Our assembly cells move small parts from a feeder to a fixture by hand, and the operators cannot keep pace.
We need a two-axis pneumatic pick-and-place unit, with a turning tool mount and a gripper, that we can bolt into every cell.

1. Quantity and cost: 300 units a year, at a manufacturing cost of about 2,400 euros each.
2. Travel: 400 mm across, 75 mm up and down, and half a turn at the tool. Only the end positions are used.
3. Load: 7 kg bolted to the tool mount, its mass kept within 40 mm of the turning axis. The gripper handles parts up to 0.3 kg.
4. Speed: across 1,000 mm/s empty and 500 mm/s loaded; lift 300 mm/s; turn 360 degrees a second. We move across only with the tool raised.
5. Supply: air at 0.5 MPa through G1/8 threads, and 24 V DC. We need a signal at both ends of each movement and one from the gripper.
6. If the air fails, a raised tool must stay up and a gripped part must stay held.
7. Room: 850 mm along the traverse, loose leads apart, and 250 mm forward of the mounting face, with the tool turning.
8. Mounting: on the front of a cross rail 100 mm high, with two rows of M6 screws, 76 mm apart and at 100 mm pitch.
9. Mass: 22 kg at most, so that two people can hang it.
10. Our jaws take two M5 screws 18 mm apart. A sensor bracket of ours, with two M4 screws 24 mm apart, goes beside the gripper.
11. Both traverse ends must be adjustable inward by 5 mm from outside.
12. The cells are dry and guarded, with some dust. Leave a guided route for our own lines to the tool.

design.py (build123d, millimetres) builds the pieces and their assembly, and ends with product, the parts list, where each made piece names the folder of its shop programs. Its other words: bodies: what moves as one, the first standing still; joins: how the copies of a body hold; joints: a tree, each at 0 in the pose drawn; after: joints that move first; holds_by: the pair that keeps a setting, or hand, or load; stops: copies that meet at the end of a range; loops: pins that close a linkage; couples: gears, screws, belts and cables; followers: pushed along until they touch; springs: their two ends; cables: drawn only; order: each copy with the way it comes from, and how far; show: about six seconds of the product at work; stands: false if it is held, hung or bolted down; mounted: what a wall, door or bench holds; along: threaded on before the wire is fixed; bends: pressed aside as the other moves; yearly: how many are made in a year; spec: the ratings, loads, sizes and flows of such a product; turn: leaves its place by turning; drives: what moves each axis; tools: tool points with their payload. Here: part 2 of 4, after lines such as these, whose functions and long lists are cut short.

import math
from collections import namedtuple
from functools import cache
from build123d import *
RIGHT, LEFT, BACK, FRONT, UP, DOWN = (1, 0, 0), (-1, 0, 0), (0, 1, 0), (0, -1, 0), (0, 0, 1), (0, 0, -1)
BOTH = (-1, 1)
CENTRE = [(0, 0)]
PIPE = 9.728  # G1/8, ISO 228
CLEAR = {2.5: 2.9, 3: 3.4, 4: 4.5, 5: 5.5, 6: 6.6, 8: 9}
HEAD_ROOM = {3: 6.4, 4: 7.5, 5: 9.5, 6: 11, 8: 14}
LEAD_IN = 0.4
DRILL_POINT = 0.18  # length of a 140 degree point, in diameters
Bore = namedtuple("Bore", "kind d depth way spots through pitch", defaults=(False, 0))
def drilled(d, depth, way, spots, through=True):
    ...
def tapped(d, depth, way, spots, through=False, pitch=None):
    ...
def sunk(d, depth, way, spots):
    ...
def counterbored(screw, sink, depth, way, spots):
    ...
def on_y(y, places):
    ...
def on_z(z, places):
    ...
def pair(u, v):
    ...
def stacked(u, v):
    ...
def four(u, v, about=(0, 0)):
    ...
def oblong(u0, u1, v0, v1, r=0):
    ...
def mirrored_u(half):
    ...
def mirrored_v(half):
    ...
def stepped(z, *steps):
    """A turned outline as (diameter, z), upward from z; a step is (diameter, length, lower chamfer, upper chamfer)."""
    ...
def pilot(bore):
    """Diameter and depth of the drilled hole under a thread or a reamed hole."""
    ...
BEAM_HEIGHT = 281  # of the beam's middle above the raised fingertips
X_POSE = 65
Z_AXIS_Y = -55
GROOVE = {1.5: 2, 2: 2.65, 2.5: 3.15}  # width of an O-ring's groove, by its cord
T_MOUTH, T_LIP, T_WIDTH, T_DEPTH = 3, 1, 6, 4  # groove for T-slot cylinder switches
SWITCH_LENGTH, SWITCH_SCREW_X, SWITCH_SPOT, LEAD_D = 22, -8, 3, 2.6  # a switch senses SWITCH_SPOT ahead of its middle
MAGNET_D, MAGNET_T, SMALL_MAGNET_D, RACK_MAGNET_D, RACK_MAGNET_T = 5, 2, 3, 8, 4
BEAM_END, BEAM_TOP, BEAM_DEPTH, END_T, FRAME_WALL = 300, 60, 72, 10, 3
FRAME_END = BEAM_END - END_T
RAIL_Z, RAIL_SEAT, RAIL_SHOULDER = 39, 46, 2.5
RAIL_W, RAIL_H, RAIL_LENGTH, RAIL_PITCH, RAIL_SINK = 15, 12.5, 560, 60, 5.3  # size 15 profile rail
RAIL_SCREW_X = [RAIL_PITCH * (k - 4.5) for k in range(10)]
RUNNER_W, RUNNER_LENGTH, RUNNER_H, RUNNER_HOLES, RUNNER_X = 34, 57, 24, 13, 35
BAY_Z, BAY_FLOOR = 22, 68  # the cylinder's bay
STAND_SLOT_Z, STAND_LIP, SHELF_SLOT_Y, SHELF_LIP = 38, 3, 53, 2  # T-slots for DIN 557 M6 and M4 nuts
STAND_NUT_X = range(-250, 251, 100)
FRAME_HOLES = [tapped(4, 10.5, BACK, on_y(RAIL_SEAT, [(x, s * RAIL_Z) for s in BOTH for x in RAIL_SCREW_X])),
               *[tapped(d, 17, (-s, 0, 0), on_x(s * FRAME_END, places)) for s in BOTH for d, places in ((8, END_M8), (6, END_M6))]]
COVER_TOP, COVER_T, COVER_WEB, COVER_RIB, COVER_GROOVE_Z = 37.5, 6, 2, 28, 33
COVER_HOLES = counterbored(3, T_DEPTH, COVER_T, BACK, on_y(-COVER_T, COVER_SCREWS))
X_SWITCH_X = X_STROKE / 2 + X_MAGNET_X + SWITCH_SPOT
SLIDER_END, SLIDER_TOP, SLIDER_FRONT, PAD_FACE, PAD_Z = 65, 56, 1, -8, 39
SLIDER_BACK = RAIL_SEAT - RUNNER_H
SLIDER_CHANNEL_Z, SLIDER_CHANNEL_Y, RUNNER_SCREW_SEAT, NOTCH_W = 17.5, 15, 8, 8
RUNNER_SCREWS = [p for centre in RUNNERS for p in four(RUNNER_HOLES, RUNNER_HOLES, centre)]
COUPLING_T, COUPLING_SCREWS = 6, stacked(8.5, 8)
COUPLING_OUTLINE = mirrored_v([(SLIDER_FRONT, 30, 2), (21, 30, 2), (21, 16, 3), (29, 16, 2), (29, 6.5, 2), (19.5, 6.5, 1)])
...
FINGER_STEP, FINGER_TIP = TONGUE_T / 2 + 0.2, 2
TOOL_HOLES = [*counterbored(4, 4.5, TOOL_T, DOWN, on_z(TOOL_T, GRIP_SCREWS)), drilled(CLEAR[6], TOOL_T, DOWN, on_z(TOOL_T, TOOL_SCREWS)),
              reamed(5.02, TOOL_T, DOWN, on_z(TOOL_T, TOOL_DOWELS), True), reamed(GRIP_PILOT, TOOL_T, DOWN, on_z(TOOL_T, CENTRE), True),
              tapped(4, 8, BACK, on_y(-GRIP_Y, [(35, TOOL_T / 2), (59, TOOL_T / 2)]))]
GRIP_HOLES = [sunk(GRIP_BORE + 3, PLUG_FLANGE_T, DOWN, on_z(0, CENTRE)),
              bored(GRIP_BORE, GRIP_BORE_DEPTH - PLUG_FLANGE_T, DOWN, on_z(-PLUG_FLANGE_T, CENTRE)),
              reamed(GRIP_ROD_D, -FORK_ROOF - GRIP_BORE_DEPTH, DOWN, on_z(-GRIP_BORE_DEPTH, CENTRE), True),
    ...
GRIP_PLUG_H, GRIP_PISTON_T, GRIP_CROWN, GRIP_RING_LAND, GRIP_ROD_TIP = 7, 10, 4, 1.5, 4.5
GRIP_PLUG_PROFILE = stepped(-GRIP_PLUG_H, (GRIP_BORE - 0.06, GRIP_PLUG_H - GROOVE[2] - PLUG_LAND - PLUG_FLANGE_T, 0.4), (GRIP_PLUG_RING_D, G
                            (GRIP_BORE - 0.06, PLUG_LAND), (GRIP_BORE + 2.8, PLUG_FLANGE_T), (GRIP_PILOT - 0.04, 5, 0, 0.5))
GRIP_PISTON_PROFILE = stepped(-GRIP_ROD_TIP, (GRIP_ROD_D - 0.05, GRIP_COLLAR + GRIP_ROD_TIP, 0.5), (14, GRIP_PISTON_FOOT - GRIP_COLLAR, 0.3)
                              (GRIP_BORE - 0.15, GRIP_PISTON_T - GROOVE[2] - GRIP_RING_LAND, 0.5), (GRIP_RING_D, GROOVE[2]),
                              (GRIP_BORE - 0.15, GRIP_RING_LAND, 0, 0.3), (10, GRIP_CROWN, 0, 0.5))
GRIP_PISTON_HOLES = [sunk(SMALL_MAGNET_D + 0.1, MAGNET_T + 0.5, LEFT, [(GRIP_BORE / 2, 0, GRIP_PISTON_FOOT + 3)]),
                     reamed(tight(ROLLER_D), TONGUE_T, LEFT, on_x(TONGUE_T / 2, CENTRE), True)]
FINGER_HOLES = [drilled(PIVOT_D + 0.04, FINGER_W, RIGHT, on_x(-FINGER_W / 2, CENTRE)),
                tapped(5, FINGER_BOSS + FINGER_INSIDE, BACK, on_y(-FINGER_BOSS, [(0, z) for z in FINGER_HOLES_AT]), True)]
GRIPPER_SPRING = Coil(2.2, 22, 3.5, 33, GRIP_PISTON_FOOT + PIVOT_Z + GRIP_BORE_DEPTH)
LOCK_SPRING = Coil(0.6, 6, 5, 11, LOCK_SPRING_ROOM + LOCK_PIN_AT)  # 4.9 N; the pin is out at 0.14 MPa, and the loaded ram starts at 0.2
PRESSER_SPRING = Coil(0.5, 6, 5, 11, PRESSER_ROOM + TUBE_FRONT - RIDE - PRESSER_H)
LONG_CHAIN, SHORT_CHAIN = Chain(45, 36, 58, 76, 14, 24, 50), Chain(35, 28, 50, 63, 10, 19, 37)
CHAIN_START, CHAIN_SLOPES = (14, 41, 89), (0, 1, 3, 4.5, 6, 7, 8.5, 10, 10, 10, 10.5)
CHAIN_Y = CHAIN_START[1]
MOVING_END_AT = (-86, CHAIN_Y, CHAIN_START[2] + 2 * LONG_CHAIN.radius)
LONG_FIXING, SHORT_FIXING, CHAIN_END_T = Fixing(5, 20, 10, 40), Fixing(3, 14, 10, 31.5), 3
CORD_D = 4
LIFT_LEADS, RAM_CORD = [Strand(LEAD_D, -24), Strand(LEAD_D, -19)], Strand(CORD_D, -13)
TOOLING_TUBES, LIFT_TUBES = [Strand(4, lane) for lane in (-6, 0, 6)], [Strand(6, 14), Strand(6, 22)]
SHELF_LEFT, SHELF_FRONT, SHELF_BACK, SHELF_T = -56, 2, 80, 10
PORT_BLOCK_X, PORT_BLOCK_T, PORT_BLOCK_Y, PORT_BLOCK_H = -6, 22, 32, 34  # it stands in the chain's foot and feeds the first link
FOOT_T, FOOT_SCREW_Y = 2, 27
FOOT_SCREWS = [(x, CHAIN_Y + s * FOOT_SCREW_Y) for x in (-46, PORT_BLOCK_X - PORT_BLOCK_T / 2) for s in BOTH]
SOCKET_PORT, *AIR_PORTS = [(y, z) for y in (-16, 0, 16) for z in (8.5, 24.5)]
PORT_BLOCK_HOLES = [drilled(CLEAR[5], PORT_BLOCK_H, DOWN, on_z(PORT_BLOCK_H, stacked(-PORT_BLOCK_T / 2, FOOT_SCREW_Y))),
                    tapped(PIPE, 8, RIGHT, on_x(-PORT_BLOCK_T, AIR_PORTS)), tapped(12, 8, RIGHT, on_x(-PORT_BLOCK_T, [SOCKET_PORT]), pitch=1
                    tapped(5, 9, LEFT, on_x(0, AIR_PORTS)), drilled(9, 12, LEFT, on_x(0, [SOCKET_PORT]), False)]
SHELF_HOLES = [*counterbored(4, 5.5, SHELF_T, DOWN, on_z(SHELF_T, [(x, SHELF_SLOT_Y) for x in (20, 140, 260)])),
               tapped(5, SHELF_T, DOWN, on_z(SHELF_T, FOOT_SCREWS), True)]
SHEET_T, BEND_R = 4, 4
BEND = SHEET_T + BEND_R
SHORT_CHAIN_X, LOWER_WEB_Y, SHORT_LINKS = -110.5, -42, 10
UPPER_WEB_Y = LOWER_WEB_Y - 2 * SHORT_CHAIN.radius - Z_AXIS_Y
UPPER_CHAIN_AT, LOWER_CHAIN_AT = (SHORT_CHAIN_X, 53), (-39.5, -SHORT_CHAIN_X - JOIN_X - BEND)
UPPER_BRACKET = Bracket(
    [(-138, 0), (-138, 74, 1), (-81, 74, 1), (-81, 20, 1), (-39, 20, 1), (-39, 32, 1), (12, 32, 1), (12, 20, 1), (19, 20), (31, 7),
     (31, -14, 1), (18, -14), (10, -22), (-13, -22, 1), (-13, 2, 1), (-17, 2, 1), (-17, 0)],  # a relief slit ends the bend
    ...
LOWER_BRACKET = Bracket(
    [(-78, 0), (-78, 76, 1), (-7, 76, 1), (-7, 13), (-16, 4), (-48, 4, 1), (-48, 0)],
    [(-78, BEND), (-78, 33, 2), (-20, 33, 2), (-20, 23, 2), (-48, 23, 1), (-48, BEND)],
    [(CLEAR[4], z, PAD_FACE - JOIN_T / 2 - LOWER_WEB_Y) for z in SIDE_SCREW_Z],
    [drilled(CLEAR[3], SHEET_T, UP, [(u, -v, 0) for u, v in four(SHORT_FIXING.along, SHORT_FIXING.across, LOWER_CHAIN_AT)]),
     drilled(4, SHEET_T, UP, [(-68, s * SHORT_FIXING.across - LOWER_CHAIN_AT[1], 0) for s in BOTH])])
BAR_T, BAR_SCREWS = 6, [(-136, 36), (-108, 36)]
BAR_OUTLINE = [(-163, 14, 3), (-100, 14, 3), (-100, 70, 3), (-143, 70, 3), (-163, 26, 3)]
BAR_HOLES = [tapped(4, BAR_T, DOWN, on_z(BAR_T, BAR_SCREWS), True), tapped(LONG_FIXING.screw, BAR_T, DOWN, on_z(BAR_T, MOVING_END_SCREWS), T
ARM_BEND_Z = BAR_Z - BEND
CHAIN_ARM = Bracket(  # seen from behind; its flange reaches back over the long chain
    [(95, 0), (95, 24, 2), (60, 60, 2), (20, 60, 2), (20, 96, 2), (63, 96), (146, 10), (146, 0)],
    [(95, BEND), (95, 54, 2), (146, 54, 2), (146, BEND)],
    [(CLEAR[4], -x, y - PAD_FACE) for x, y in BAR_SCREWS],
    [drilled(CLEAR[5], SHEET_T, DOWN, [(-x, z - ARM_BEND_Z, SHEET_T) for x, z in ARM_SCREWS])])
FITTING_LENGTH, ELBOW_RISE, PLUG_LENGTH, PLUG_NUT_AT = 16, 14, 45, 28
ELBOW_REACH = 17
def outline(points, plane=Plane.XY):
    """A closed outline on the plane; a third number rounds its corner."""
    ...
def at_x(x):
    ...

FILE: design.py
def at_y(y):
    """The plane of x and z at y; it faces the front."""
    return Plane.XZ.offset(-y)


def half_section(profile):
    return outline([(0, profile[0][1]), *[(d / 2, z) for d, z in profile if d], (0, profile[-1][1])], Plane.XZ)


@cache
def hole_shape(kind, d, depth, through, pitch):
    """What a hole takes away, from its mouth at the origin along +z."""
    profile = [(d, 0), (d, depth)]
    if kind in ("ream", "bore"):
        profile = [(d + 2 * LEAD_IN, 0), (d, LEAD_IN), (d, depth)]
    if kind == "lead":
        profile = [(d + 2 * depth, 0), (d - 2 * depth, 2 * depth)]
    if kind == "sink":
        profile = [(2.24 * d, 0), (CLEAR[d], (2.24 * d - CLEAR[d]) / 2), (CLEAR[d], depth)]  # ISO 10642
    if not through and kind in ("tap", "ream"):
        core, deep = pilot(Bore(kind, d, depth, UP, [], through, pitch))
        profile += [(core, depth), (core, deep)]
    if not through and kind in ("tap", "ream", "drill"):
        profile.append((0, profile[-1][1] + DRILL_POINT * profile[-1][0]))
    with BuildPart() as shape:
        revolve(half_section(profile), Axis.Z)
    return shape.part


def drill(holes):
    """Cuts the listed holes in the piece that is being built."""
    for bore in holes:
        shape = hole_shape(bore.kind, bore.d, bore.depth, bore.through, bore.pitch)
        with Locations(*[Plane(spot, z_dir=bore.way).location for spot in bore.spots]):
            add(shape, mode=Mode.SUBTRACT)


def turned(profile, holes=()):
    with BuildPart() as piece:
        revolve(half_section(profile), Axis.Z)
        drill(holes)
    return piece.part


def plate(points, thickness, holes=()):
    with BuildPart() as piece:
        extrude(outline(points), thickness)
        drill(holes)
    return piece.part


def ring(inside, outside, length):
    with BuildPart() as piece:
        with BuildSketch():
            Circle(outside / 2)
            Circle(inside / 2, mode=Mode.SUBTRACT)
        extrude(amount=length)
    return piece.part


def t_slot(mouth=T_MOUTH, lip=T_LIP, width=T_WIDTH, depth=T_DEPTH):
    """A T-slot's corners as (across, depth), from one lip to the other."""
    return mirrored_u([(-mouth / 2, 0), (-mouth / 2, lip), (-width / 2, lip), (-width / 2, depth)])


def detour_y(detour, x):
    """How far a band stands off its seat at x from the yoke's middle, on its ramp."""
    return detour.offset * (detour.foot - x) / (detour.foot - detour.flat)


# ---------------------------------------------------------------- beam
def frame_section(seat_stock=0):
    inner, datum = BEAM_TOP - FRAME_WALL, RAIL_Z + RAIL_W / 2
    seat, shoulder = RAIL_SEAT - seat_stock, RAIL_SEAT - RAIL_SHOULDER
    return outline(mirrored_v([
        (BAY_FLOOR, BAY_Z, 2), (seat, BAY_Z), (seat, datum), (shoulder, datum), (shoulder, inner, 1), (0, inner, 0.5), (0, BEAM_TOP, 0.5),
        *[(SHELF_SLOT_Y + u, BEAM_TOP - v) for u, v in t_slot(4.5, SHELF_LIP, 7.5, 6.5)], (BEAM_DEPTH, BEAM_TOP, 1),
        *[(BEAM_DEPTH - v, STAND_SLOT_Z - u) for u, v in t_slot(6.6, STAND_LIP, 10.6, 9)]]), Plane.YZ)


def make_frame():
    with BuildPart() as frame:
        extrude(frame_section(), FRAME_END, both=True)
        drill(FRAME_HOLES)
    return frame.part


def end_plate(holes):
    with BuildPart() as piece:
        extrude(outline(oblong(0, BEAM_DEPTH, -BEAM_TOP, BEAM_TOP, 1), at_x(-END_T)), END_T)
        drill(holes)
    return piece.part


def make_port_end_plate():
    return end_plate(PORT_PLATE_HOLES)


def make_far_end_plate():
    return end_plate(FAR_PLATE_HOLES)


def cover_section():
    return outline(mirrored_v([(COVER_WEB - COVER_T, COVER_RIB, 1), (0, COVER_RIB, 0.5), (0, COVER_TOP, 0.5), (-COVER_T, COVER_TOP, 0.5),
                               *[(v - COVER_T, COVER_GROOVE_Z - u) for u, v in t_slot()]]), Plane.YZ)


def make_front_cover():
    with BuildPart() as cover:
        extrude(cover_section(), BEAM_END, both=True)
        drill(COVER_HOLES)
    return cover.part


def make_slider():
    with BuildPart() as slider:
        extrude(outline(mirrored_v([(SLIDER_FRONT, PAD_Z), (PAD_FACE, PAD_Z), (PAD_FACE, SLIDER_TOP), (SLIDER_BACK, SLIDER_TOP),
                                    (SLIDER_BACK, SLIDER_CHANNEL_Z), (SLIDER_CHANNEL_Y, SLIDER_CHANNEL_Z)]), Plane.YZ), SLIDER_END, both=True)
        with BuildSketch(at_y(RUNNER_SCREW_SEAT)):  # notches in the pads for the outer screws' heads
            with Locations(*[(x, z + math.copysign(NOTCH_W, z)) for x, z in RUNNER_SCREWS if abs(z) > RAIL_Z]):
                SlotCenterToCenter(2 * NOTCH_W, NOTCH_W, rotation=90)
        extrude(amount=RUNNER_SCREW_SEAT - PAD_FACE, mode=Mode.SUBTRACT)
        drill(SLIDER_HOLES)
    return slider.part


def make_coupling_plate():
    return plate(COUPLING_OUTLINE, COUPLING_T, COUPLING_HOLES)


def make_chain_shelf():
    return plate(oblong(SHELF_LEFT, FRAME_END, SHELF_FRONT, SHELF_BACK), SHELF_T, SHELF_HOLES)


def make_port_block():
    return plate(oblong(-PORT_BLOCK_T, 0, -PORT_BLOCK_Y, PORT_BLOCK_Y, 1), PORT_BLOCK_H, PORT_BLOCK_HOLES)


# ---------------------------------------------------------------- rodless cylinder
def tube_section():
    """The tube as extruded, before its slit is opened."""
    body, groove = outline(TUBE_OUTLINE), outline(BELT_GROOVE)
    with BuildSketch(Plane.YZ) as sketch:
        add(body)
        Circle(X_BORE / 2, mode=Mode.SUBTRACT)
        add(groove, mode=Mode.SUBTRACT)
        with Locations((0, PASSAGE_Z)):
            Circle(PASSAGE_D / 2, mode=Mode.SUBTRACT)
    return sketch.sketch


def make_slit_tube():
    with BuildPart() as tube:
        extrude(tube_section(), TUBE_END, both=True)
        for width, floor in ((SLIT, BELT_CROWN), (STRIP_ROOM, TUBE_FRONT + STRIP_T)):
            extrude(outline(oblong(TUBE_FRONT, floor, -width / 2, width / 2), Plane.YZ), TUBE_END, both=True, mode=Mode.SUBTRACT)
        drill(TUBE_HOLES)
    return tube.part


def cylinder_cover(thickness, holes):
    spigot = turned(CAP_SPIGOT_PROFILE)
    with BuildPart() as cover:
        extrude(outline(TUBE_OUTLINE, at_x(-thickness)), thickness)
        extrude(outline(oblong(TUBE_FRONT, BELT_SEAT, -STRIP_ROOM / 2, STRIP_ROOM / 2), at_x(-thickness)), thickness, mode=Mode.SUBTRACT)
        add(spigot, rotation=(0, 90, 0))
        drill(holes)
    return cover.part


def make_port_cover():
    return cylinder_cover(CAP_T, PORT_COVER_HOLES)


def make_far_cover():
    return cylinder_cover(FAR_CAP_T, FAR_COVER_HOLES)


def make_yoke():
    crest, roof = TUBE_FRONT + STRIP_T + 0.4, BELT_CROWN - 0.6
    with BuildPart() as yoke:
        Box(2 * YOKE_END, 2 * YOKE_Y, 2 * YOKE_Z)
        extrude(outline(oblong(-NECK_END, NECK_END, RIDE, -YOKE_Y)), NECK_Z, both=True)
        head = mirrored_u([(NECK_END, RIDE), (NECK_END, crest + detour_y(STRIP_LIFT, NECK_END)), (STRIP_LIFT.flat, crest + STRIP_LIFT.offset, STRIP_LIFT.bend)])
        extrude(outline(head), YOKE_HEAD_Z, both=True)
        channel = mirrored_u([(BELT_DIP.flat, roof + BELT_DIP.offset, BELT_DIP.bend), (BELT_DIP.foot, roof),
                              (BELT_DIP.foot, roof + CHANNEL_H), (BELT_DIP.flat, roof + CHANNEL_H + BELT_DIP.offset, BELT_DIP.bend)])
        extrude(outline(channel, Plane.XY.offset(BELT_FLOOR)), YOKE_Z - BELT_FLOOR, mode=Mode.SUBTRACT)
        drill(YOKE_HOLES)
    return yoke.part


def make_traverse_piston():
    return turned(X_PISTON_PROFILE, X_PISTON_HOLES)


def make_cylinder_table():
    boss_x, boss_z = TABLE_BOSS
    with BuildPart() as table:
        extrude(outline(oblong(-TABLE_END, TABLE_END, -TABLE_TOP, TABLE_TOP, 1), at_y(TUBE_FRONT - WIPER_T)), TUBE_FRONT - WIPER_T - TABLE_FRONT)
        extrude(outline(oblong(-boss_x, boss_x, -boss_z, boss_z, 3), at_y(RIDE)), WIPER_T)
        extrude(outline(oblong(-TABLE_POCKET_X, TABLE_POCKET_X, -YOKE_HEAD_Z - 0.3, YOKE_HEAD_Z, 4.5), at_y(RIDE)), RIDE - TABLE_POCKET_Y, mode=Mode.SUBTRACT)
        drill(TABLE_HOLES)
    return table.part


def make_wiper():
    with BuildPart() as wiper:
        with BuildSketch():
            RectangleRounded(2 * SLIDER_END - 1, 2 * TABLE_TOP, 3)
            RectangleRounded(2 * TABLE_BOSS[0] + 0.2, 2 * TABLE_BOSS[1] + 0.2, 3, mode=Mode.SUBTRACT)
        extrude(amount=WIPER_T)
    return wiper.part


def make_strip_presser():
    return turned(PRESSER_PROFILE)


def make_belt_spacer():
    return plate(oblong(-7, 7, -STRIP_W / 2, STRIP_W / 2, 1), BAND_SPACER_T, [drilled(BAND_PIN_D + 0.4, BAND_SPACER_T, UP, on_z(0, CENTRE))])


def make_belt_cap():
    with BuildPart() as cap:
        with BuildSketch():
            RectangleRounded(CAP_T - 2, 2 * BAND_SCREW_Z + 11, 2)
            with Locations(*stacked(0, BAND_SCREW_Z), *CENTRE):
                Circle(CLEAR[3] / 2, mode=Mode.SUBTRACT)
        extrude(amount=BAND_CAP_T)
    return cap.part


def make_pipe_joint():
    with BuildPart() as joint:
        revolve(half_section(PIPE_JOINT_PROFILE), Axis.Z)
        with BuildSketch():
            RegularPolygon(PIPE_HEX / 2, 6, major_radius=False)
        extrude(amount=PIPE_LENGTH, both=True, mode=Mode.INTERSECT)
        drill(PIPE_JOINT_HOLES)
    return joint.part


def band(section, seat, detour, far_eye):
    """A sealing band from cover to cover, led round the yoke."""
    bends = [(X_POSE + x, seat + y) for x, y in mirrored_u([(-detour.foot, 0), (-detour.flat, detour.offset)])]
    with BuildPart() as piece:
        with BuildLine() as way:
            FilletPolyline((-BAND_END, seat), *bends, (BAND_END, seat), radius=detour.bend)
        sweep(section, way.wire())
        drill([drilled(eye, -TUBE_FRONT, BACK, [(s * (TUBE_END + CAP_T / 2), TUBE_FRONT, 0)]) for s, eye in zip(BOTH, (BAND_PIN_D + 0.1, far_eye))])
    return piece.part


def make_seal_belt():
    wedge = outline(BELT_OUTLINE)  # its eyes are punched 3 closer than its pins stand, so it lies taut
    with BuildSketch(at_x(-BAND_END)) as section:
        add(wedge)
        Circle(X_BORE / 2, mode=Mode.SUBTRACT)
    return band(section.sketch, BELT_CROWN, BELT_DIP, BAND_PIN_D + 0.1)


def make_dust_strip():
    """Its wide far eye lets its length be set before the cap clamps it."""
    return band(outline(oblong(TUBE_FRONT, TUBE_FRONT + STRIP_T, -STRIP_W / 2, STRIP_W / 2), at_x(-BAND_END)), TUBE_FRONT, STRIP_LIFT, BAND_PIN_D + 2)


# ---------------------------------------------------------------- lift
def make_joining_plate():
    x, z = Z_SWITCHES[1]
    with BuildPart() as piece:
        extrude(outline(JOIN_OUTLINE, at_y(PAD_FACE)), JOIN_T)
        for groove in (oblong(-DUCT_X, DUCT_X, JOIN_FOOT, JOIN_TAB), oblong(x - 5, x + 2 * LEAD_BEND + 3.5, z - 26 - LEAD_BEND, JOIN_TAB + 10, 4.5)):
            extrude(outline(groove, at_y(DUCT_FLOOR)), JOIN_T, mode=Mode.SUBTRACT)
        drill(JOIN_HOLES)
    return piece.part


def make_guide_block():
    with BuildPart() as block:
        extrude(outline(mirrored_u([(BLOCK_X, BLOCK_BACK), (BLOCK_X, BLOCK_FRONT), (RECESS_X, BLOCK_FRONT), (RECESS_X, RECESS_Y),
                                    (CHANNEL_R, RECESS_Y), (CHANNEL_R, CHANNEL_R)])), BLOCK_Z, both=True)
        with BuildSketch(at_y(BLOCK_BACK)):  # window for the rod cover's elbow and its tube
            with Locations((0, -BLOCK_Z)):
                SlotOverall(110, 14, rotation=90)
        extrude(amount=BLOCK_BACK - CHANNEL_R, mode=Mode.SUBTRACT)
        drill(BLOCK_HOLES)
    return block.part


def notched(half_width, front, back, notch):
    """A plate's outline with a round-ended notch, open to the front, for the lift cylinder."""
    body = outline(oblong(-half_width, half_width, front, back, 1))
    with BuildSketch() as sketch:
        add(body)
        with Locations((0, front)):
            SlotCenterToCenter(-2 * front, 2 * notch, rotation=90, mode=Mode.SUBTRACT)
    return sketch.sketch


def make_top_retainer():
    with BuildPart() as piece:
        extrude(notched(BLOCK_X, BLOCK_FRONT, BLOCK_BACK - 0.5, CHANNEL_R), RETAINER_T)
        with Locations(*RODS):
            Hole(ROD_D / 2 + 1)
        drill(TOP_RETAINER_HOLES)
    return piece.part


def make_foot_retainer():
    with BuildPart() as piece:
        extrude(outline(oblong(-BLOCK_X, BLOCK_X, BLOCK_FRONT, BLOCK_BACK - 0.5, 1)), RETAINER_T)
        Hole(NOSE_D / 2 + 0.5)  # the cylinder lines up with the guide rods before its nut is tightened
        with Locations(*RODS):
            Hole(ROD_D / 2 + 1)
        drill(FOOT_RETAINER_HOLES)
    return piece.part


def make_bush_spacer():
    return turned(SPACER_PROFILE, SPACER_HOLES)


def make_guide_rod():
    return turned(GUIDE_ROD_PROFILE, GUIDE_ROD_HOLES)


def make_rod_collar():
    return plate(COLLAR_OUTLINE, COLLAR_T, COLLAR_HOLES)


def make_upper_tie_plate():
    with BuildPart() as piece:
        extrude(outline(TIE_PAD), TIE_PAD_T)
        Hole(TIE_NOTCH_R)
        extrude(notched(UPPER_TIE_X, UPPER_TIE_FRONT, UPPER_TIE_BACK, TIE_NOTCH_R), UPPER_TIE_T)
        drill(UPPER_TIE_HOLES)
    return piece.part


def make_lower_tie_plate():
    return plate(oblong(-LOWER_TIE_X, LOWER_TIE_X, LOWER_TIE_FRONT, LOWER_TIE_BACK, 1), LOWER_TIE_T, LOWER_TIE_HOLES)


def lift_tube(rolled):
    """Both ends are rolled inward by so much."""
    def end(r, lead):
        return [(r - rolled + lead, 0), *[(r - rolled * (1 - TUBE_LEAD_LENGTH / CRIMP_W), TUBE_LEAD_LENGTH)] * bool(lead), *[(r, CRIMP_W)] * bool(rolled)]

    outside, inside = ([*foot, *[(r, Z_TUBE_LENGTH - z) for r, z in foot[::-1]]] for foot in (end(Z_TUBE_D / 2, 0), end(Z_BORE / 2, TUBE_LEAD)))
    with BuildPart() as tube:
        revolve(outline(outside + inside[::-1], Plane.XZ), Axis.Z)
    return tube.part


def make_lift_tube():
    """Its ends are rolled into the covers' grooves until the lead-ins lie on their floors."""
    return lift_tube(CRIMP_DEPTH + TUBE_LEAD)


def make_rod_cover():
    with BuildPart() as cover:
        revolve(half_section(ROD_COVER_PROFILE), Axis.Z)
        revolve(half_section(stepped(ROD_SEAL_AT, (ROD_SEAL_D, ROD_SEAL_W))), Axis.Z, mode=Mode.SUBTRACT)
        drill(ROD_COVER_HOLES)
    return cover.part


def make_head_cover():
    with BuildPart() as cover:
        revolve(half_section(HEAD_COVER_PROFILE), Axis.Z)
        with BuildSketch(at_y(LOCK_FACE)):
            with Locations((0, LOCK_AT - LOCK_CAP_DROP)):
                Rectangle(Z_TUBE_D, LOCK_CAP_SIZE[1] + 0.4)
        extrude(amount=LOCK_CAP_T, mode=Mode.SUBTRACT)
        drill(HEAD_COVER_HOLES)
    return cover.part


def make_lift_piston():
    return turned(Z_PISTON_PROFILE, Z_PISTON_HOLES)


def make_bumper():
    return ring(18, 28, BUMPER_T)


def make_piston_rod():
    with BuildPart() as rod:
        revolve(half_section(Z_ROD_PROFILE), Axis.Z)
        with BuildSketch(Plane.XY.offset(Z_ROD_FLATS_END)):  # spanner flats
            with Locations(*pair(Z_ROD_FLATS / 2 + 1, 0)):
                Rectangle(2, Z_ROD_D)
        extrude(amount=Z_ROD_THREAD + RELIEF / 2 - Z_ROD_FLATS_END, mode=Mode.SUBTRACT)
    return rod.part


def make_lock_sleeve():
    neck = outline(oblong(SLEEVE_NECK_D / 2, SLEEVE_D, SLEEVE_NECK_FOOT, SLEEVE_NECK_TOP, SLEEVE_NECK_R), Plane.XZ)
    with BuildPart() as sleeve:
        revolve(half_section(SLEEVE_PROFILE), Axis.Z)
        revolve(neck, Axis.Z, mode=Mode.SUBTRACT)
        drill(SLEEVE_HOLES)
    return sleeve.part


def make_lock_pin():
    return turned(LOCK_PIN_PROFILE, LOCK_PIN_HOLES)


def make_lock_cap():
    with BuildPart() as cap:
        with BuildSketch(Plane.XZ):
            with Locations((0, -LOCK_CAP_DROP)):
                RectangleRounded(*LOCK_CAP_SIZE, 1.5)
        extrude(amount=LOCK_CAP_T)
        with BuildSketch(at_y(-LOCK_CAP_T)):
            Circle(LOCK_BOSS_D / 2)
        extrude(amount=LOCK_BOSS_H)
        drill(LOCK_CAP_HOLES)
    return cap.part


def bracket(sizes):
    first, last = sizes.flange[0][0], sizes.flange[-1][0]
    flange = outline(sizes.flange)
    with BuildPart() as piece:
        extrude(outline([(u, -v, *r) for u, v, *r in sizes.web]), SHEET_T)
        with BuildSketch(at_x(first)):
            with Locations((0, BEND)):
                Circle(BEND)
                Circle(BEND_R, mode=Mode.SUBTRACT)
                Rectangle(BEND, BEND, align=(Align.MIN, Align.MAX), mode=Mode.INTERSECT)
        extrude(amount=last - first)
        with BuildSketch(at_y(BEND)):
            add(flange)
            for d, u, v in sizes.cutouts:
                with Locations((u, v)):
                    Circle(d / 2, mode=Mode.SUBTRACT)
        extrude(amount=SHEET_T)
        drill(sizes.holes)
    return piece.part


def make_upper_bracket():
    return bracket(UPPER_BRACKET)


def make_lower_bracket():
    return bracket(LOWER_BRACKET)


def make_chain_arm():
    return bracket(CHAIN_ARM)


def make_chain_bar():
    return plate(BAR_OUTLINE, BAR_T, BAR_HOLES)


# ---------------------------------------------------------------- rotary unit
def make_rotary_adapter():
    return plate(oblong(-HOUSING_X, HOUSING_X, -HOUSING_Y + 1, HOUSING_Y - 1, 2), ADAPTER_T, ADAPTER_HOLES)


def housing_section(stock=0):
    grooves = [(v - HOUSING_Y, z - u) for z in HOUSING_GROOVES for u, v in t_slot()]
    return outline([(-HOUSING_Y, -HOUSING_H, 1), (HOUSING_Y, -HOUSING_H, 1), (HOUSING_Y, stock), (-HOUSING_Y, stock), *grooves], Plane.YZ)


def make_rotary_housing():
    with BuildPart() as housing:
        extrude(housing_section(), HOUSING_X, both=True)
        with BuildSketch(Plane.XY.offset(-HOUSING_H)) as room:  # the hub's room, and the lug's behind it
            Circle(LUG_REACH + 1.5)
            with Locations((0, -LUG_D)):
                Rectangle(2 * HOUSING_X, HOUSING_Y, align=(Align.CENTER, Align.MAX), mode=Mode.SUBTRACT)
            fillet(room.vertices().group_by(Axis.Y)[0], 4.2)
            Circle(HUB_D / 2 + 1)
        extrude(amount=LUG_ROOM_DEPTH, mode=Mode.SUBTRACT)
        drill(HOUSING_HOLES)
    return housing.part

def make_side_cover():
    return plate(oblong(-HOUSING_Y, HOUSING_Y, -HOUSING_H, 0, 1), SIDE_COVER_T, SIDE_COVER_HOLES)


def make_bore_plug():
    return turned(BORE_PLUG_PROFILE)


def make_rack_piston():
    with BuildPart() as piston:
        revolve(half_section(RACK_PISTON_PROFILE), Axis.Z)
        with BuildSketch(Plane.XY.offset(RACK_PISTON_TOP)):
            Rectangle(RACK_BORE, DRIVER_SLOT[0])
        extrude(amount=-DRIVER_SLOT[1], mode=Mode.SUBTRACT)
    return piston.part


def make_rack():
    slope, half = math.tan(math.radians(PRESSURE_ANGLE)), math.pi * MODULE / 4
    gap = outline(mirrored_v([(RACK_PITCH_LINE + h * MODULE, half + h * MODULE * slope) for h in (-1.25, 1.2)]))
    with BuildPart() as rack:
        revolve(half_section(RACK_PROFILE), Axis.Z)
        extrude(outline(oblong(RACK_PITCH_LINE + MODULE, RACK_BORE, -RACK_END, RACK_END), Plane.YZ), RACK_BORE, both=True, mode=Mode.SUBTRACT)
        with BuildSketch(Plane.YZ):
            with GridLocations(0, math.pi * MODULE, 1, RACK_GAPS):
                add(gap)
        extrude(amount=RACK_BORE, both=True, mode=Mode.SUBTRACT)
        drill(RACK_HOLES)
    return rack.part


def tooth_gap():
    """The room between two involute teeth, next to the tooth on +x."""
    angle = math.radians(PRESSURE_ANGLE)
    base, root, step = PITCH_R * math.cos(angle), PITCH_R - 1.25 * MODULE, 2 * math.pi / PINION_TEETH

    def flank(r, side):
        roll = math.acos(min(base / r, 1))
        half_tooth = step / 4 - BACKLASH / (2 * PITCH_R) + math.tan(angle) - angle - math.tan(roll) + roll
        turn = step / 2 + side * (step / 2 - half_tooth)
        return r * math.cos(turn), r * math.sin(turn)

    radii = [base + (PITCH_R + 1.2 * MODULE - base) * k / 5 for k in range(6)]
    with BuildSketch() as gap:
        with BuildLine():
            for side in BOTH:
                Spline(*[flank(r, side) for r in radii])
            Polyline(flank(base, -1), flank(root, -1), flank(root, 1), flank(base, 1))
            Line(flank(radii[-1], -1), flank(radii[-1], 1))
        make_face()
    return gap.sketch


def make_pinion_shaft():
    gap = tooth_gap()
    with BuildPart() as shaft:
        revolve(half_section(PINION_PROFILE), Axis.Z)
        with BuildSketch(Plane.XY.offset(RACK_Z)):
            with PolarLocations(0, PINION_TEETH):
                add(gap)
        extrude(amount=PINION_W / 2, both=True, mode=Mode.SUBTRACT)
        with BuildSketch(at_x(KEY_FLOOR)):
            with Locations((0, KEY_Z)):
                SlotOverall(KEY_LENGTH, KEY_W, rotation=90)
        extrude(amount=KEY_W, mode=Mode.SUBTRACT)
        drill(PINION_HOLES)
    return shaft.part


def make_rotary_table():
    with BuildPart() as table:
        revolve(half_section(DISC_PROFILE), Axis.Z)
        drill(DISC_HOLES)
        extrude(outline(oblong(0, KEYWAY_TOP, -KEY_W / 2, KEY_W / 2)), HUB_TOP, mode=Mode.SUBTRACT)
    return table.part


# ---------------------------------------------------------------- gripper
def make_tool_plate():
    return plate(oblong(TOOL_LEFT, TOOL_RIGHT, -GRIP_Y, GRIP_Y, 3), TOOL_T, TOOL_HOLES)


def gripper_section():
    x, y = GRIP_FACET
    return outline([(GRIP_X, y), (x, GRIP_Y), (-x, GRIP_Y), (-GRIP_X, y), (-GRIP_X, -y), (-x, -GRIP_Y), (x, -GRIP_Y), (GRIP_X, -y),
                    *[(GRIP_X - v, u) for u, v in t_slot()]])


def make_gripper_body():
    with BuildPart() as body:
        extrude(gripper_section(), -GRIP_H)
        for s in BOTH:
            extrude(outline(oblong(s * FORK_Y, s * GRIP_Y, -GRIP_H, FORK_FRONT_STEP), Plane.YZ), GRIP_X, both=True, mode=Mode.SUBTRACT)
            extrude(outline(oblong(s * FORK_X, s * GRIP_X, -GRIP_H, FORK_SIDE_STEP), Plane.XZ), GRIP_Y, both=True, mode=Mode.SUBTRACT)
        extrude(outline(oblong(-FORK_SLOT / 2, FORK_SLOT / 2, -GRIP_H, FORK_ROOF), Plane.XZ), GRIP_Y, both=True, mode=Mode.SUBTRACT)
        drill(GRIP_HOLES)
    return body.part


def make_gripper_plug():
    return turned(GRIP_PLUG_PROFILE)


def make_gripper_piston():
    with BuildPart() as piston:
        revolve(half_section(GRIP_PISTON_PROFILE), Axis.Z)
        for s in BOTH:
            extrude(outline(oblong(s * TONGUE_T / 2, s * GRIP_ROD_D, -GRIP_ROD_TIP, TONGUE_TOP), Plane.XZ), GRIP_ROD_D, both=True, mode=Mode.SUBTRACT)
        drill(GRIP_PISTON_HOLES)
    return piston.part


def make_finger():
    """A bell crank about its pivot; the forked arm takes one side of the piston's tongue."""
    reach = PIVOT_Y + 3.5
    with BuildPart() as finger:
        extrude(outline([(-FINGER_BOSS, -FINGER_LENGTH), (FINGER_INSIDE, -FINGER_LENGTH), (FINGER_INSIDE, -FINGER_ARM, 3.2), (reach, -FINGER_ARM, 1),
                         (reach, FINGER_ARM, 1), (-FINGER_BOSS, FINGER_ARM, FINGER_ARM)], Plane.YZ), FINGER_W / 2, both=True)
        chamfer(finger.edges().filter_by(Axis.Y).group_by(Axis.Z)[0], FINGER_TIP)
        extrude(outline(oblong(7, reach, -FINGER_LENGTH, FINGER_BOSS), at_x(FINGER_STEP)), -FINGER_W, mode=Mode.SUBTRACT)
        with BuildSketch(Plane.YZ):
            with Locations((reach, 0)):
                SlotCenterToCenter(8, ROLLER_D + 0.12)
        extrude(amount=FINGER_W, mode=Mode.SUBTRACT)
        drill(FINGER_HOLES)
    return finger.part


def coil(sizes):
    return ring(sizes.outer - 2 * sizes.wire, sizes.outer, sizes.fitted)


def make_gripper_spring():
    return coil(GRIPPER_SPRING)


def make_lock_spring():
    return coil(LOCK_SPRING)


def make_presser_spring():
    return coil(PRESSER_SPRING)


# ---------------------------------------------------------------- bought parts
def hexagon(across, z):
    with BuildSketch(Plane.XY.offset(z)) as sketch:
        RegularPolygon(across / 2, 6, major_radius=False)
    return sketch.sketch


def socketed(profile, key, depth):
    with BuildPart() as screw:
        revolve(half_section(profile), Axis.Z)
        extrude(hexagon(key, profile[-1][1]), -depth, mode=Mode.SUBTRACT)
    return screw.part


@cache
def cap_screw(d, length):
    head, key = {2.5: (4.5, 2), 3: (5.5, 2.5), 4: (7, 3), 5: (8.5, 4), 6: (10, 5), 8: (13, 6)}[d]
    return socketed(stepped(-length, (d, length, min(0.12 * d, 0.6)), (head, d, 0, 0.1 * d)), key, 0.55 * d)


@cache
def button_screw(d, length):
    head, high = 1.9 * d, 0.55 * d
    with BuildPart() as screw:
        with BuildSketch(Plane.XZ):
            with BuildLine():
                rim = Polyline((0.4 * d, high), (0, high), (0, -length), (0.38 * d, -length), (d / 2, 0.12 * d - length), (d / 2, 0), (head / 2, 0), (head / 2, 0.15 * high))
                RadiusArc(rim @ 0, rim @ 1, d)
            make_face()
        revolve(axis=Axis.Z)
        extrude(hexagon({3: 2, 4: 2.5, 5: 3}[d], high), -0.7 * high, mode=Mode.SUBTRACT)
    return screw.part


@cache
def sunk_screw(d, length):
    return socketed([*stepped(-length, (d, length - 0.62 * d, 0.1 * d)), (2.24 * d, 0)], {3: 2, 4: 2.5}[d], 0.44 * d)


@cache
def set_screw(d, length):
    return socketed(stepped(-length, (d, length, min(0.12 * d, 0.6))), d / 2, d / 2)


@cache
def hex_nut(d, high=None):
    across, high = {3: 5.5, 8: 13, 10: 16, 12: 18, 20: 30}[d], high or d / 2
    with BuildPart() as nut:
        revolve(half_section(stepped(0, (1.16 * across, high, 0.09 * across, 0.09 * across))), Axis.Z)
        extrude(hexagon(across, 0), high, mode=Mode.INTERSECT)
        Hole(d / 2)
    return nut.part


@cache
def square_nut(d, across, thickness):
    return plate(oblong(-across / 2, across / 2, -across / 2, across / 2), thickness, [drilled(d, thickness, UP, on_z(0, CENTRE))])


@cache
def dowel(d, length):
    return turned(stepped(0, (d, length, 0.4, 0.4)))


@cache
def magnet(d, thickness=MAGNET_T):
    return turned(stepped(0, (d, thickness)))


@cache
def o_ring(bore, cord):
    with BuildPart() as seal:
        Torus((bore + cord) / 2, cord / 2)
    return seal.part


def inner_ring(bearing):
    return ring(BEARING_BORE, bearing.inner_ring, bearing.width)


def outer_ring(bearing):
    return ring(bearing.inner_ring + 0.2, bearing.d, bearing.width)


def cup_seal(root, bore, width):
    """Its lips point along +z, toward the air."""
    inner, outer, wall, lips = root / 2, bore / 2, (bore - root) / 2, width - 0.4
    with BuildPart() as seal:
        revolve(outline([(inner, 0), (outer - 0.08 * wall, 0), (outer + 0.1 * wall, lips), (outer - 0.18 * wall, lips), (inner + wall / 2, 0.35 * width),
                         (inner + 0.22 * wall, lips), (inner - 0.05 * wall, lips)], Plane.XZ), Axis.Z)
    return seal.part


def make_piston_seal():
    """It has lips on both sides of its middle plane."""
    half = cup_seal(Z_SEAL_D, Z_BORE, Z_SEAL_W / 2 + 0.2)
    with BuildPart() as seal:
        add(half)
        mirror(about=Plane.XY)
    return seal.part


def make_wear_ring():
    band = ring(WEAR_RING_D, Z_BORE - 0.06, WEAR_RING_W - 0.1)
    with BuildPart() as piece:
        add(band)
        Box(Z_BORE, 1.5, Z_BORE, align=(Align.MIN, Align.CENTER, Align.CENTER), mode=Mode.SUBTRACT)
    return piece.part


def make_lock_nut():
    nut, collar = hex_nut(3, 2.4), turned(stepped(2.4, (5.2, 1.6, 0, 0.4)))
    with BuildPart() as piece:
        add([nut, collar])
        Hole(1.5)
    return piece.part


def make_key():
    with BuildPart() as key:
        with BuildSketch(Plane.YZ):
            SlotOverall(KEY_LENGTH, KEY_W, rotation=90)
        extrude(amount=KEY_W)
    return key.part


def rail_section(play=0):
    side = RAIL_W / 2 + play
    return outline(mirrored_v([(0, side), (-5, side), (-6.5, side - 1.5), (-8.5, side - 1.5), (-10, side), (-11.5, side), (-RAIL_H - play, side - 1)]), Plane.YZ)


def make_rail():
    with BuildPart() as rail:
        extrude(rail_section(), RAIL_LENGTH / 2, both=True)
        drill(counterbored(4, RAIL_SINK, RAIL_H, BACK, on_y(-RAIL_H, [(x, 0) for x in RAIL_SCREW_X])))
    return rail.part


RUNNER_THREADS = [tapped(4, 7, BACK, on_y(-RUNNER_H, four(RUNNER_HOLES, RUNNER_HOLES)))]


def make_ball_block():
    nipple = turned(stepped(0, (5, 2), (3, 1.5), (4.5, 2.5, 0.6, 1)))
    with BuildPart() as block:
        extrude(outline(oblong(-RUNNER_H, -4.5, -RUNNER_W / 2, RUNNER_W / 2), Plane.YZ), 20, both=True)
        extrude(outline(oblong(1 - RUNNER_H, -4.5, 0.5 - RUNNER_W / 2, RUNNER_W / 2 - 0.5, 1.5), Plane.YZ), RUNNER_LENGTH / 2, both=True)
        extrude(rail_section(0.05), RUNNER_LENGTH, both=True, mode=Mode.SUBTRACT)
        with Locations((RUNNER_LENGTH / 2, 5.5 - RUNNER_H)):
            add(nipple, rotation=(0, 90, 0))
        drill(RUNNER_THREADS)
    return block.part


def absorber_body(sizes):
    """Its origin is where the plunger's tip ends its stroke; the body lies along +z."""
    with BuildPart() as body:
        revolve(half_section(stepped(sizes.gap, (sizes.d, sizes.length, 0.6, 0.6), (sizes.d - 3, sizes.tail, 0, 0.12 * sizes.d))), Axis.Z)
        drill([sunk(sizes.rod + 0.1, 2 * sizes.stroke + 5 - sizes.gap, UP, on_z(sizes.gap, CENTRE))])
        with BuildSketch(Plane.XY.offset(sizes.gap + sizes.length + sizes.tail)):  # screwdriver slot
            Rectangle(sizes.d, 1.2)
        extrude(amount=-1.5, mode=Mode.SUBTRACT)
    return body.part


def absorber_plunger(sizes):
    return turned(stepped(-sizes.stroke, (sizes.rod, 2 * sizes.stroke + 5, 0.4)))


@cache
def straight_fitting(tube):
    with BuildPart() as fitting:
        revolve(half_section(stepped(-4, (5, 4, 0.5), (tube + 3.5, FITTING_LENGTH - 3), (tube + 1.5, 1.5), (tube + 4, 1.5))), Axis.Z)
        extrude(hexagon(tube + 4, 0), 6)
        drill([sunk(tube, 10, DOWN, on_z(FITTING_LENGTH, CENTRE))])
        Hole(1.25)
    return fitting.part


def make_long_elbow():
    """The stem lies along +y, with its hexagon socket at the back, and the tube leaves upward."""
    stem = turned(stepped(-4, (5, 4, 0.5), (8, ELBOW_REACH)))
    socket = turned(stepped(-5, (10, ELBOW_RISE + 5, 1.5, 0.5)))
    with BuildPart() as elbow:
        add(stem, rotation=(-90, 0, 0))
        with Locations((0, ELBOW_REACH)):
            add(socket)
        mouth = [(0, ELBOW_REACH, ELBOW_RISE)]
        drill([drilled(2.5, ELBOW_REACH + 4, BACK, [(0, -4, 0)]), sunk(6, 10, DOWN, mouth), sunk(3, ELBOW_RISE + 2, DOWN, mouth)])
        with BuildSketch(at_y(ELBOW_REACH + 5)):
            RegularPolygon(1.5, 6, major_radius=False)
        extrude(amount=2.5, mode=Mode.SUBTRACT)
    return elbow.part


def make_throttle():
    """The needle's sealed gland, with its lock nut."""
    with BuildPart() as throttle:
        revolve(half_section(stepped(-6, (PIPE, 6, 0.6), (12, 7, 0, 1))), Axis.Z)
        extrude(hexagon(15, 0), 5)
        extrude(hexagon(8, 7), 2.5)
        Hole(NEEDLE_STEM / 2)
    return throttle.part


def make_needle():
    """As it stands when it is shut."""
    with BuildPart() as needle:
        revolve(half_section(NEEDLE_PROFILE), Axis.Z)
        with BuildSketch(Plane.XY.offset(NEEDLE_PROFILE[-1][1])):
            Rectangle(2 * NEEDLE_STEM, 1)
        extrude(amount=-1.2, mode=Mode.SUBTRACT)
    return needle.part


def make_switch():
    with BuildPart() as switch:
        shoulder = T_DEPTH - T_LIP
        extrude(outline(mirrored_u([(T_WIDTH / 2 - 0.15, 0.2), (T_WIDTH / 2 - 0.15, shoulder), (T_MOUTH / 2 - 0.15, shoulder), (T_MOUTH / 2 - 0.15, T_DEPTH)]), Plane.YZ),
                SWITCH_LENGTH / 2, both=True)
        with Locations((SWITCH_SCREW_X, 0)):
            Hole(1)
    return switch.part


def make_lift_switch():
    width, thickness, length = Z_SWITCH_SIZE
    with BuildPart() as switch:
        extrude(outline(oblong(-width / 2, width / 2, -length / 2, length / 2, 1), Plane.XZ), thickness)
        for across, depth in ((HEAD_ROOM[3], 3), (CLEAR[3], thickness)):
            with BuildSketch(at_y(-thickness)):
                SlotCenterToCenter(Z_SWITCH_SLOT, across, rotation=90)
            extrude(amount=-depth, mode=Mode.SUBTRACT)
    return switch.part


def make_plug():
    """An M12 plug, from where its lead enters."""
    return turned([(5, 0), (7, 10), (10.5, 13), *stepped(PLUG_NUT_AT - 1, (10.5, 1), (9.5, PLUG_LENGTH - PLUG_NUT_AT))],
                  [sunk(8.3, 6, DOWN, on_z(PLUG_LENGTH, CENTRE))])


def make_plug_nut():
    with BuildPart() as nut:
        revolve(half_section(stepped(PLUG_NUT_AT, (14, 10, 1, 1), (12, PLUG_LENGTH - PLUG_NUT_AT - 10, 0, 0.6))), Axis.Z)
        with Locations((0, 0, PLUG_LENGTH)):
            Hole(9.5 / 2)
        with BuildSketch(Plane.XY.offset(PLUG_NUT_AT)):  # flutes
            with PolarLocations(7.4, 12):
                Circle(0.9)
        extrude(amount=10, mode=Mode.SUBTRACT)
    return nut.part


def make_sensor_box():
    """Its two M12 sockets face right; its cable leaves at the back."""
    length, depth, height = SENSOR_BOX_SIZE
    socket = turned(stepped(0, (14.5, 8, 0, 0.5)), [sunk(12, 7, DOWN, on_z(8, CENTRE))])
    with BuildPart() as box:
        extrude(outline(oblong(-length / 2, length / 2, -height / 2, height / 2, 1), at_y(depth)), depth)
        with Locations(*[(length / 2, depth / 2, z) for z in SENSOR_BOX_PORTS]):
            add(socket, rotation=(0, 90, 0))
        drill([drilled(CLEAR[4], depth, BACK, on_y(0, SENSOR_BOX_SCREWS)), sunk(CORD_D, 6, FRONT, [(SENSOR_BOX_SCREWS[0][0], depth, 0)])])
    return box.part


def make_socket():
    with BuildPart() as socket:
        revolve(half_section(stepped(-6, (12, 20, 0.6, 0.6))), Axis.Z)
        extrude(hexagon(14, 0), 4)
        drill([sunk(9, 8, DOWN, on_z(14, CENTRE))])
    return socket.part


def chain_cheeks(sizes, reach):
    """Adds the inner cheeks and their pins about the origin; they run on along x as far as reach."""
    r, split = sizes.height / 2, (sizes.inside + sizes.outside) / 4
    for s in BOTH:
        with BuildSketch(at_y(s * sizes.inside / 2)) as cheek:
            Circle(r)
            Rectangle(reach, sizes.height, align=(Align.MIN, Align.CENTER))
        extrude(cheek.sketch, split - sizes.inside / 2 - 0.1, dir=(0, s, 0))
        with BuildSketch(at_y(s * sizes.inside / 2)) as pin:
            Circle(sizes.pin / 2 - 0.05)
        extrude(pin.sketch, (sizes.outside - sizes.inside) / 2 - 0.5, dir=(0, s, 0))


def chain_link(sizes):
    """Pins at the origin, eyes one pitch along x."""
    r, split, bar_t = sizes.height / 2, (sizes.inside + sizes.outside) / 4, sizes.height / 7
    with BuildPart() as link:
        chain_cheeks(sizes, sizes.pitch - r - 1)
        for s in BOTH:
            with BuildSketch(at_y(s * sizes.outside / 2)):
                with Locations((sizes.pitch, 0)):
                    Circle(r)
                    Rectangle(sizes.pitch - 0.7 * r, sizes.height, align=(Align.MAX, Align.CENTER))
                    Circle(sizes.pin / 2, mode=Mode.SUBTRACT)
                Circle(r + 1, mode=Mode.SUBTRACT)
                with Locations((0.6 * sizes.pitch, -r)):
                    Circle(bar_t, mode=Mode.SUBTRACT)  # notch for prising the bar open
                with Locations((0.5 * sizes.pitch, r)):
                    Rectangle(1.2 * bar_t, bar_t, mode=Mode.SUBTRACT)  # the bar's hinge
            extrude(amount=sizes.outside / 2 - split, dir=(0, -s, 0))
            with Locations((sizes.pitch / 2, s * split, bar_t / 2)):
                Box(sizes.pitch - sizes.height - 2, 1, sizes.height - bar_t)
        with Locations(*[(sizes.pitch - r - 1 - sizes.bar / 2, 0, s * (r - bar_t / 2)) for s in BOTH]):
            Box(sizes.bar, sizes.inside, bar_t)
    return link.part


def end_floor(sizes, fixing, half_width):
    """Adds an end link's floor with its four holes."""
    r = sizes.height / 2
    extrude(outline(oblong(r + 1, fixing_end(fixing), -half_width, half_width), Plane.XY.offset(-r)), CHAIN_END_T)
    with Locations(*four(fixing.along, fixing.across, (fixing.reach, 0))):
        Hole(CLEAR[fixing.screw] / 2)


def fixing_end(fixing):
    return fixing.reach + fixing.along + 6


def make_chain_end():
    """The short chain's end with pins."""
    with BuildPart() as piece:
        chain_cheeks(SHORT_CHAIN, fixing_end(SHORT_FIXING))
        end_floor(SHORT_CHAIN, SHORT_FIXING, SHORT_CHAIN.inside / 2)
    return piece.part


def make_chain_eye_end():
    """The short chain's end with eyes, which take its last link's pins."""
    split = (SHORT_CHAIN.inside + SHORT_CHAIN.outside) / 4
    with BuildPart() as piece:
        for s in BOTH:
            with BuildSketch(at_y(s * split)):
                Circle(SHORT_CHAIN.height / 2)
                Rectangle(fixing_end(SHORT_FIXING), SHORT_CHAIN.height, align=(Align.MIN, Align.CENTER))
                Circle(SHORT_CHAIN.pin / 2, mode=Mode.SUBTRACT)
            extrude(amount=FOOT_T, dir=(0, s, 0))
        end_floor(SHORT_CHAIN, SHORT_FIXING, split)
    return piece.part


def make_moving_end():
    """The long chain's end with pins. Each line is tied into its own slot of the comb."""
    r, half = LONG_CHAIN.height / 2, LONG_CHAIN.inside / 2
    with BuildPart() as piece:
        chain_cheeks(LONG_CHAIN, fixing_end(LONG_FIXING))
        end_floor(LONG_CHAIN, LONG_FIXING, half)
        with BuildSketch(at_x(r + 1)):
            with Locations((0, -r)):
                Rectangle(2 * half, r + 6, align=(Align.CENTER, Align.MIN))
            for line in [*LIFT_LEADS, RAM_CORD, *TOOLING_TUBES, *LIFT_TUBES]:
                with Locations((-line.lane, r / 2)):
                    SlotCenterToCenter(r, line.d + 0.2, rotation=90, mode=Mode.SUBTRACT)
        extrude(amount=CHAIN_END_T)
    return piece.part


def make_chain_foot():
    """The long chain's steel end bracket, in the shelf's x and y, with z from the shelf's top."""
    x, y, z = CHAIN_START[0], CHAIN_START[1], CHAIN_START[2] - BEAM_TOP - SHELF_T
    split = (LONG_CHAIN.inside + LONG_CHAIN.outside) / 4
    cheek = outline([(SHELF_LEFT, 0), (x - 5, 0), (x + 13, z - 8, 5), (x + 13, z + 12, 10), (x - 14, z + 12), (-28, 20), (SHELF_LEFT, FOOT_T)])
    with BuildPart() as foot:
        extrude(outline(oblong(SHELF_LEFT, x - 20, y - split, y + split)), FOOT_T)
        for s in BOTH:
            with BuildSketch(at_y(y + s * split)):
                add(cheek)
                with Locations((x, z)):
                    Circle(LONG_CHAIN.pin / 2, mode=Mode.SUBTRACT)
            extrude(amount=FOOT_T, dir=(0, s, 0))
        with Locations(*FOOT_SCREWS):
            Hole(CLEAR[5] / 2)
    return foot.part


# ---------------------------------------------------------------- places
def toward(point, way, x_dir=None):
    """The place at point whose z axis points that way."""
    return Plane(point, x_dir=x_dir, z_dir=way).location


def seats(place, bore):
    """Where screws' heads bear in these holes: on a counterbore's floor, else at the mouth."""
    way = Vector(bore.way)
    return [place * toward(Vector(spot) + way * (bore.depth if bore.kind == "flat" else 0), -way) for spot in bore.spots]


BEAM = Pos(0, 0, BEAM_HEIGHT)
ENDS = [BEAM, BEAM * Rot(0, 180, 0)]  # the right end is the left one turned over
END_PLATES = [end * Pos(-FRAME_END, 0, 0) for end in ENDS]
CYLINDER = BEAM * Pos(0, X_BORE_Y, 0)
CAPS = [end * Pos(-TUBE_END, X_BORE_Y, 0) for end in ENDS]
CARRIAGE = BEAM * Pos(X_POSE, 0, 0)
COUPLINGS = [CARRIAGE * toward((s * SLIDER_END, 0, 0), (s, 0, 0), BACK) for s in BOTH]
YOKE = CARRIAGE * Pos(0, X_BORE_Y, 0)
X_PISTONS = [YOKE * toward((s * YOKE_END, 0, 0), (s, 0, 0), UP) for s in BOTH]
PRESSERS = [YOKE * toward((s * PRESSER_X, TUBE_FRONT, 0), FRONT) for s in BOTH]
X_ABSORBERS = [end * toward((-STOP_X, STOP_Y, STOP_Z), LEFT) for end in ENDS]
SHELF = BEAM * Pos(0, 0, BEAM_TOP)
PORT_BLOCK = SHELF * Pos(PORT_BLOCK_X, CHAIN_Y, SHELF_T + FOOT_T)
LIFT = CARRIAGE * Pos(0, Z_AXIS_Y, 0)
TOP_RETAINER, FOOT_RETAINER = LIFT * Pos(0, 0, BLOCK_Z), LIFT * Pos(0, 0, -BLOCK_Z - RETAINER_T)
ROD_COVER, HEAD_COVER, Z_PISTON = LIFT * Pos(0, 0, -BLOCK_Z), LIFT * Pos(0, 0, HEAD_Z), LIFT * Pos(0, 0, Z_PISTON_Z)
ELBOW = ROD_COVER * Pos(0, Z_TUBE_D / 2 - SPOT_FACE, Z_PORT_AT)
HEAD_FITTING = HEAD_COVER * Pos(HEAD_PORT_X, 0, HEAD_COVER_H)
LOCK = HEAD_COVER * Pos(0, LOCK_FACE, LOCK_AT)
UPPER_TIE, LOWER_TIE = LIFT * Pos(0, 0, UPPER_TIE_Z), LIFT * Pos(0, 0, LOWER_TIE_Z)
COLLAR = UPPER_TIE * Pos(ROD_X, 0, -COLLAR_T)
Z_ABSORBERS = [LIFT * Pos(*Z_ABSORBER_AT, Z_STOP_TIP), FOOT_RETAINER * toward((*RISE_ABSORBER_AT, 0), DOWN)]
ROTARY = LOWER_TIE * Pos(0, 0, -ADAPTER_T)
RACK = ROTARY * Pos(RACK_TRAVEL / 2, RACK_Y, RACK_Z) * Rot(0, 90, 0)
RACK_PISTONS = [RACK * toward((0, 0, s * RACK_END), (0, 0, s)) for s in BOTH]
BORE_PLUGS = [ROTARY * toward((s * HOUSING_X, RACK_Y, RACK_Z), (-s, 0, 0)) for s in BOTH]
SIDE_COVERS = [ROTARY * toward((s * HOUSING_X, 0, 0), (s, 0, 0), (0, s, 0)) for s in BOTH]
THROTTLES = [ROTARY * toward((x, -HOUSING_Y, z), FRONT) for x, z in ROTARY_PORTS]
SWING_STOPS = [ROTARY * toward((s * SWING_STOP_X, -LUG_D / 2, SWING_STOP_Z), FRONT) for s in BOTH]
SENSOR_BOX = ROTARY * Pos(0, HOUSING_Y, SENSOR_BOX_Z)
DISC = ROTARY * Pos(0, 0, DISC_TOP)
GRIPPER = DISC * Pos(0, 0, -DISC_T - TOOL_T)
GRIP_PISTON = GRIPPER * Pos(0, 0, PIVOT_Z)
FINGERS = [GRIP_PISTON * Rot(0, 0, turn) * Pos(0, -PIVOT_Y, 0) for turn in (0, 180)]
UPPER_WEB = UPPER_TIE * toward((0, UPPER_WEB_Y, BEND - SHEET_T), BACK, RIGHT)
LOWER_WEB = CARRIAGE * toward((-JOIN_X - BEND, LOWER_WEB_Y, 0), BACK, UP)
ARM_WEB = CARRIAGE * toward((0, PAD_FACE, ARM_BEND_Z), BACK, LEFT)
MOVING_END = CARRIAGE * Pos(*MOVING_END_AT) * Rot(0, 0, 180)
CHAIN_ENDS = [web * Pos(u, -v, SHEET_T + SHORT_CHAIN.height / 2) * Rot(0, 0, turn) * Pos(-SHORT_FIXING.reach, 0, 0)
              for web, (u, v), turn in ((UPPER_WEB, UPPER_CHAIN_AT, 90), (LOWER_WEB, LOWER_CHAIN_AT, 180))]
CHAIN_END_SEATS = seats(UPPER_WEB, UPPER_BRACKET.holes[0]) + seats(LOWER_WEB, LOWER_BRACKET.holes[0])
LINKS = [BEAM * Pos(Vector(CHAIN_START) + sum((Vector(LONG_CHAIN.pitch, 0, 0).rotate(Axis.Y, -a) for a in CHAIN_SLOPES[:k]), Vector())) * Rot(0, -slope, 0)
         for k, slope in enumerate(CHAIN_SLOPES)]
SWITCHES = [*[end * toward((-X_SWITCH_X, T_DEPTH - COVER_T, COVER_GROOVE_Z), FRONT, LEFT) for end in ENDS],
            *[ROTARY * toward((SWITCH_SPOT - s * RACK_TRAVEL / 2, T_DEPTH - HOUSING_Y, z), FRONT, RIGHT) for s, z in zip(BOTH, HOUSING_GROOVES)],
            GRIPPER * toward((GRIP_X - T_DEPTH, 0, -28), RIGHT, DOWN)]
BLOCK_FITTINGS = [PORT_BLOCK * toward((0, y, z), RIGHT) for y, z in AIR_PORTS]
TOOL_FITTINGS = [*[ROTARY * toward((x, HOUSING_Y, z), BACK) for x, z in ROTARY_PORTS], GRIPPER * toward((0, GRIP_Y, GRIP_PORT_Z), BACK)]
PLUGS = [BEAM * toward((-372, 10, 82), (2, 0, 1)), BEAM * toward((283, 22, -119), (-3, 0, 4)),
         ROTARY * toward((44, -59, -41), (-1, 0.1, 0.9)), ROTARY * toward((44, -83, -58), (-3, 2.6, -0.7))]

if __name__ == "__main__":
    rail, ball_block, coupling_plate, traverse_piston, lock_nut = make_rail(), make_ball_block(), make_coupling_plate(), make_traverse_piston(), make_lock_nut()
    switch, lift_switch, plug, plug_nut, long_link = make_switch(), make_lift_switch(), make_plug(), make_plug_nut(), chain_link(LONG_CHAIN)
    short_link = chain_link(SHORT_CHAIN)
    assembly = Compound(children=[
        BEAM * make_frame(),  # Frame-1
        *[BEAM * toward((x, BEAM_DEPTH - STAND_LIP, s * STAND_SLOT_Z), FRONT, RIGHT) * square_nut(6, 10, 5) for s in BOTH for x in STAND_NUT_X],  # Stand nut
        *[SHELF * toward((x, y, -SHELF_LIP), DOWN, RIGHT) * square_nut(4, 7, 3.2) for x, y, _ in SHELF_HOLES[0].spots],  # Shelf nut
        *[BEAM * Pos(0, RAIL_SEAT, s * RAIL_Z) * rail for s in BOTH],  # Rail
        *[BEAM * toward((x, y - RAIL_H + RAIL_SINK, z), FRONT) * cap_screw(4, 16) for x, y, z in FRAME_HOLES[0].spots],  # Rail screw
        END_PLATES[0] * make_port_end_plate(),  # Port end plate-1
        END_PLATES[1] * make_far_end_plate(),  # Far end plate-1
        *[seat * cap_screw(8, 25) for end in END_PLATES for seat in seats(end, END_M8_HOLES)],  # End bolt
        *[seat * cap_screw(6, 16) for end in END_PLATES for seat in seats(end, END_M6_HOLES[0])],  # End screw
        *[seat * cap_screw(4, 12) for seat in seats(END_PLATES[0], END_CYLINDER_HOLES[0])],  # Cylinder screw

        *[seat * Pos(0, 0, -FLOAT_PINS.depth) * dowel(FLOAT_PIN_D, 16) for seat in seats(CAPS[1], FLOAT_PINS)],  # Cylinder pin
        *[end * toward((-STOP_X - STOP_LENGTH, STOP_Y, -STOP_Z), LEFT) * set_screw(10, STOP_LENGTH) for end in ENDS],  # Stop bolt
        *[end * toward((-BEAM_END, STOP_Y, -STOP_Z), LEFT, UP) * hex_nut(10, 8.4) for end in ENDS],  # Stop nut
        *[place * absorber_body(X_ABSORBER) for place in X_ABSORBERS],  # Absorber
        *[place * absorber_plunger(X_ABSORBER) for place in X_ABSORBERS],  # Absorber plunger
        *[end * toward((-BEAM_END, STOP_Y, STOP_Z), LEFT, UP) * hex_nut(12) for end in ENDS],  # Absorber nut
        BEAM * make_front_cover(),  # Front cover-1
        *[seat * cap_screw(3, 8) for seat in seats(BEAM, COVER_HOLES[0])],  # Cover screw
        CYLINDER * make_slit_tube(),  # Slit tube-1
        CYLINDER * make_seal_belt(),  # Seal belt-1
        CYLINDER * make_dust_strip(),  # Dust strip-1
        CAPS[0] * make_port_cover(),  # Port cover-1
        CAPS[1] * make_far_cover(),  # Far cover-1
        *[cap * toward((CAP_RING_AT + GROOVE[2] / 2, 0, 0), RIGHT) * o_ring(CAP_RING_D, 2) for cap in CAPS],  # Cover O-ring
        *[CYLINDER * toward((s * (TUBE_END + PASSAGE_RING_SINK / 2), 0, PASSAGE_Z), RIGHT) * o_ring(PASSAGE_D, 1.5) for s in BOTH],  # Passage O-ring
        *[seat * cap_screw(4, 25) for cap, holes in zip(CAPS, CAP_SCREW_HOLES) for seat in seats(cap, holes[0])],  # Tube screw
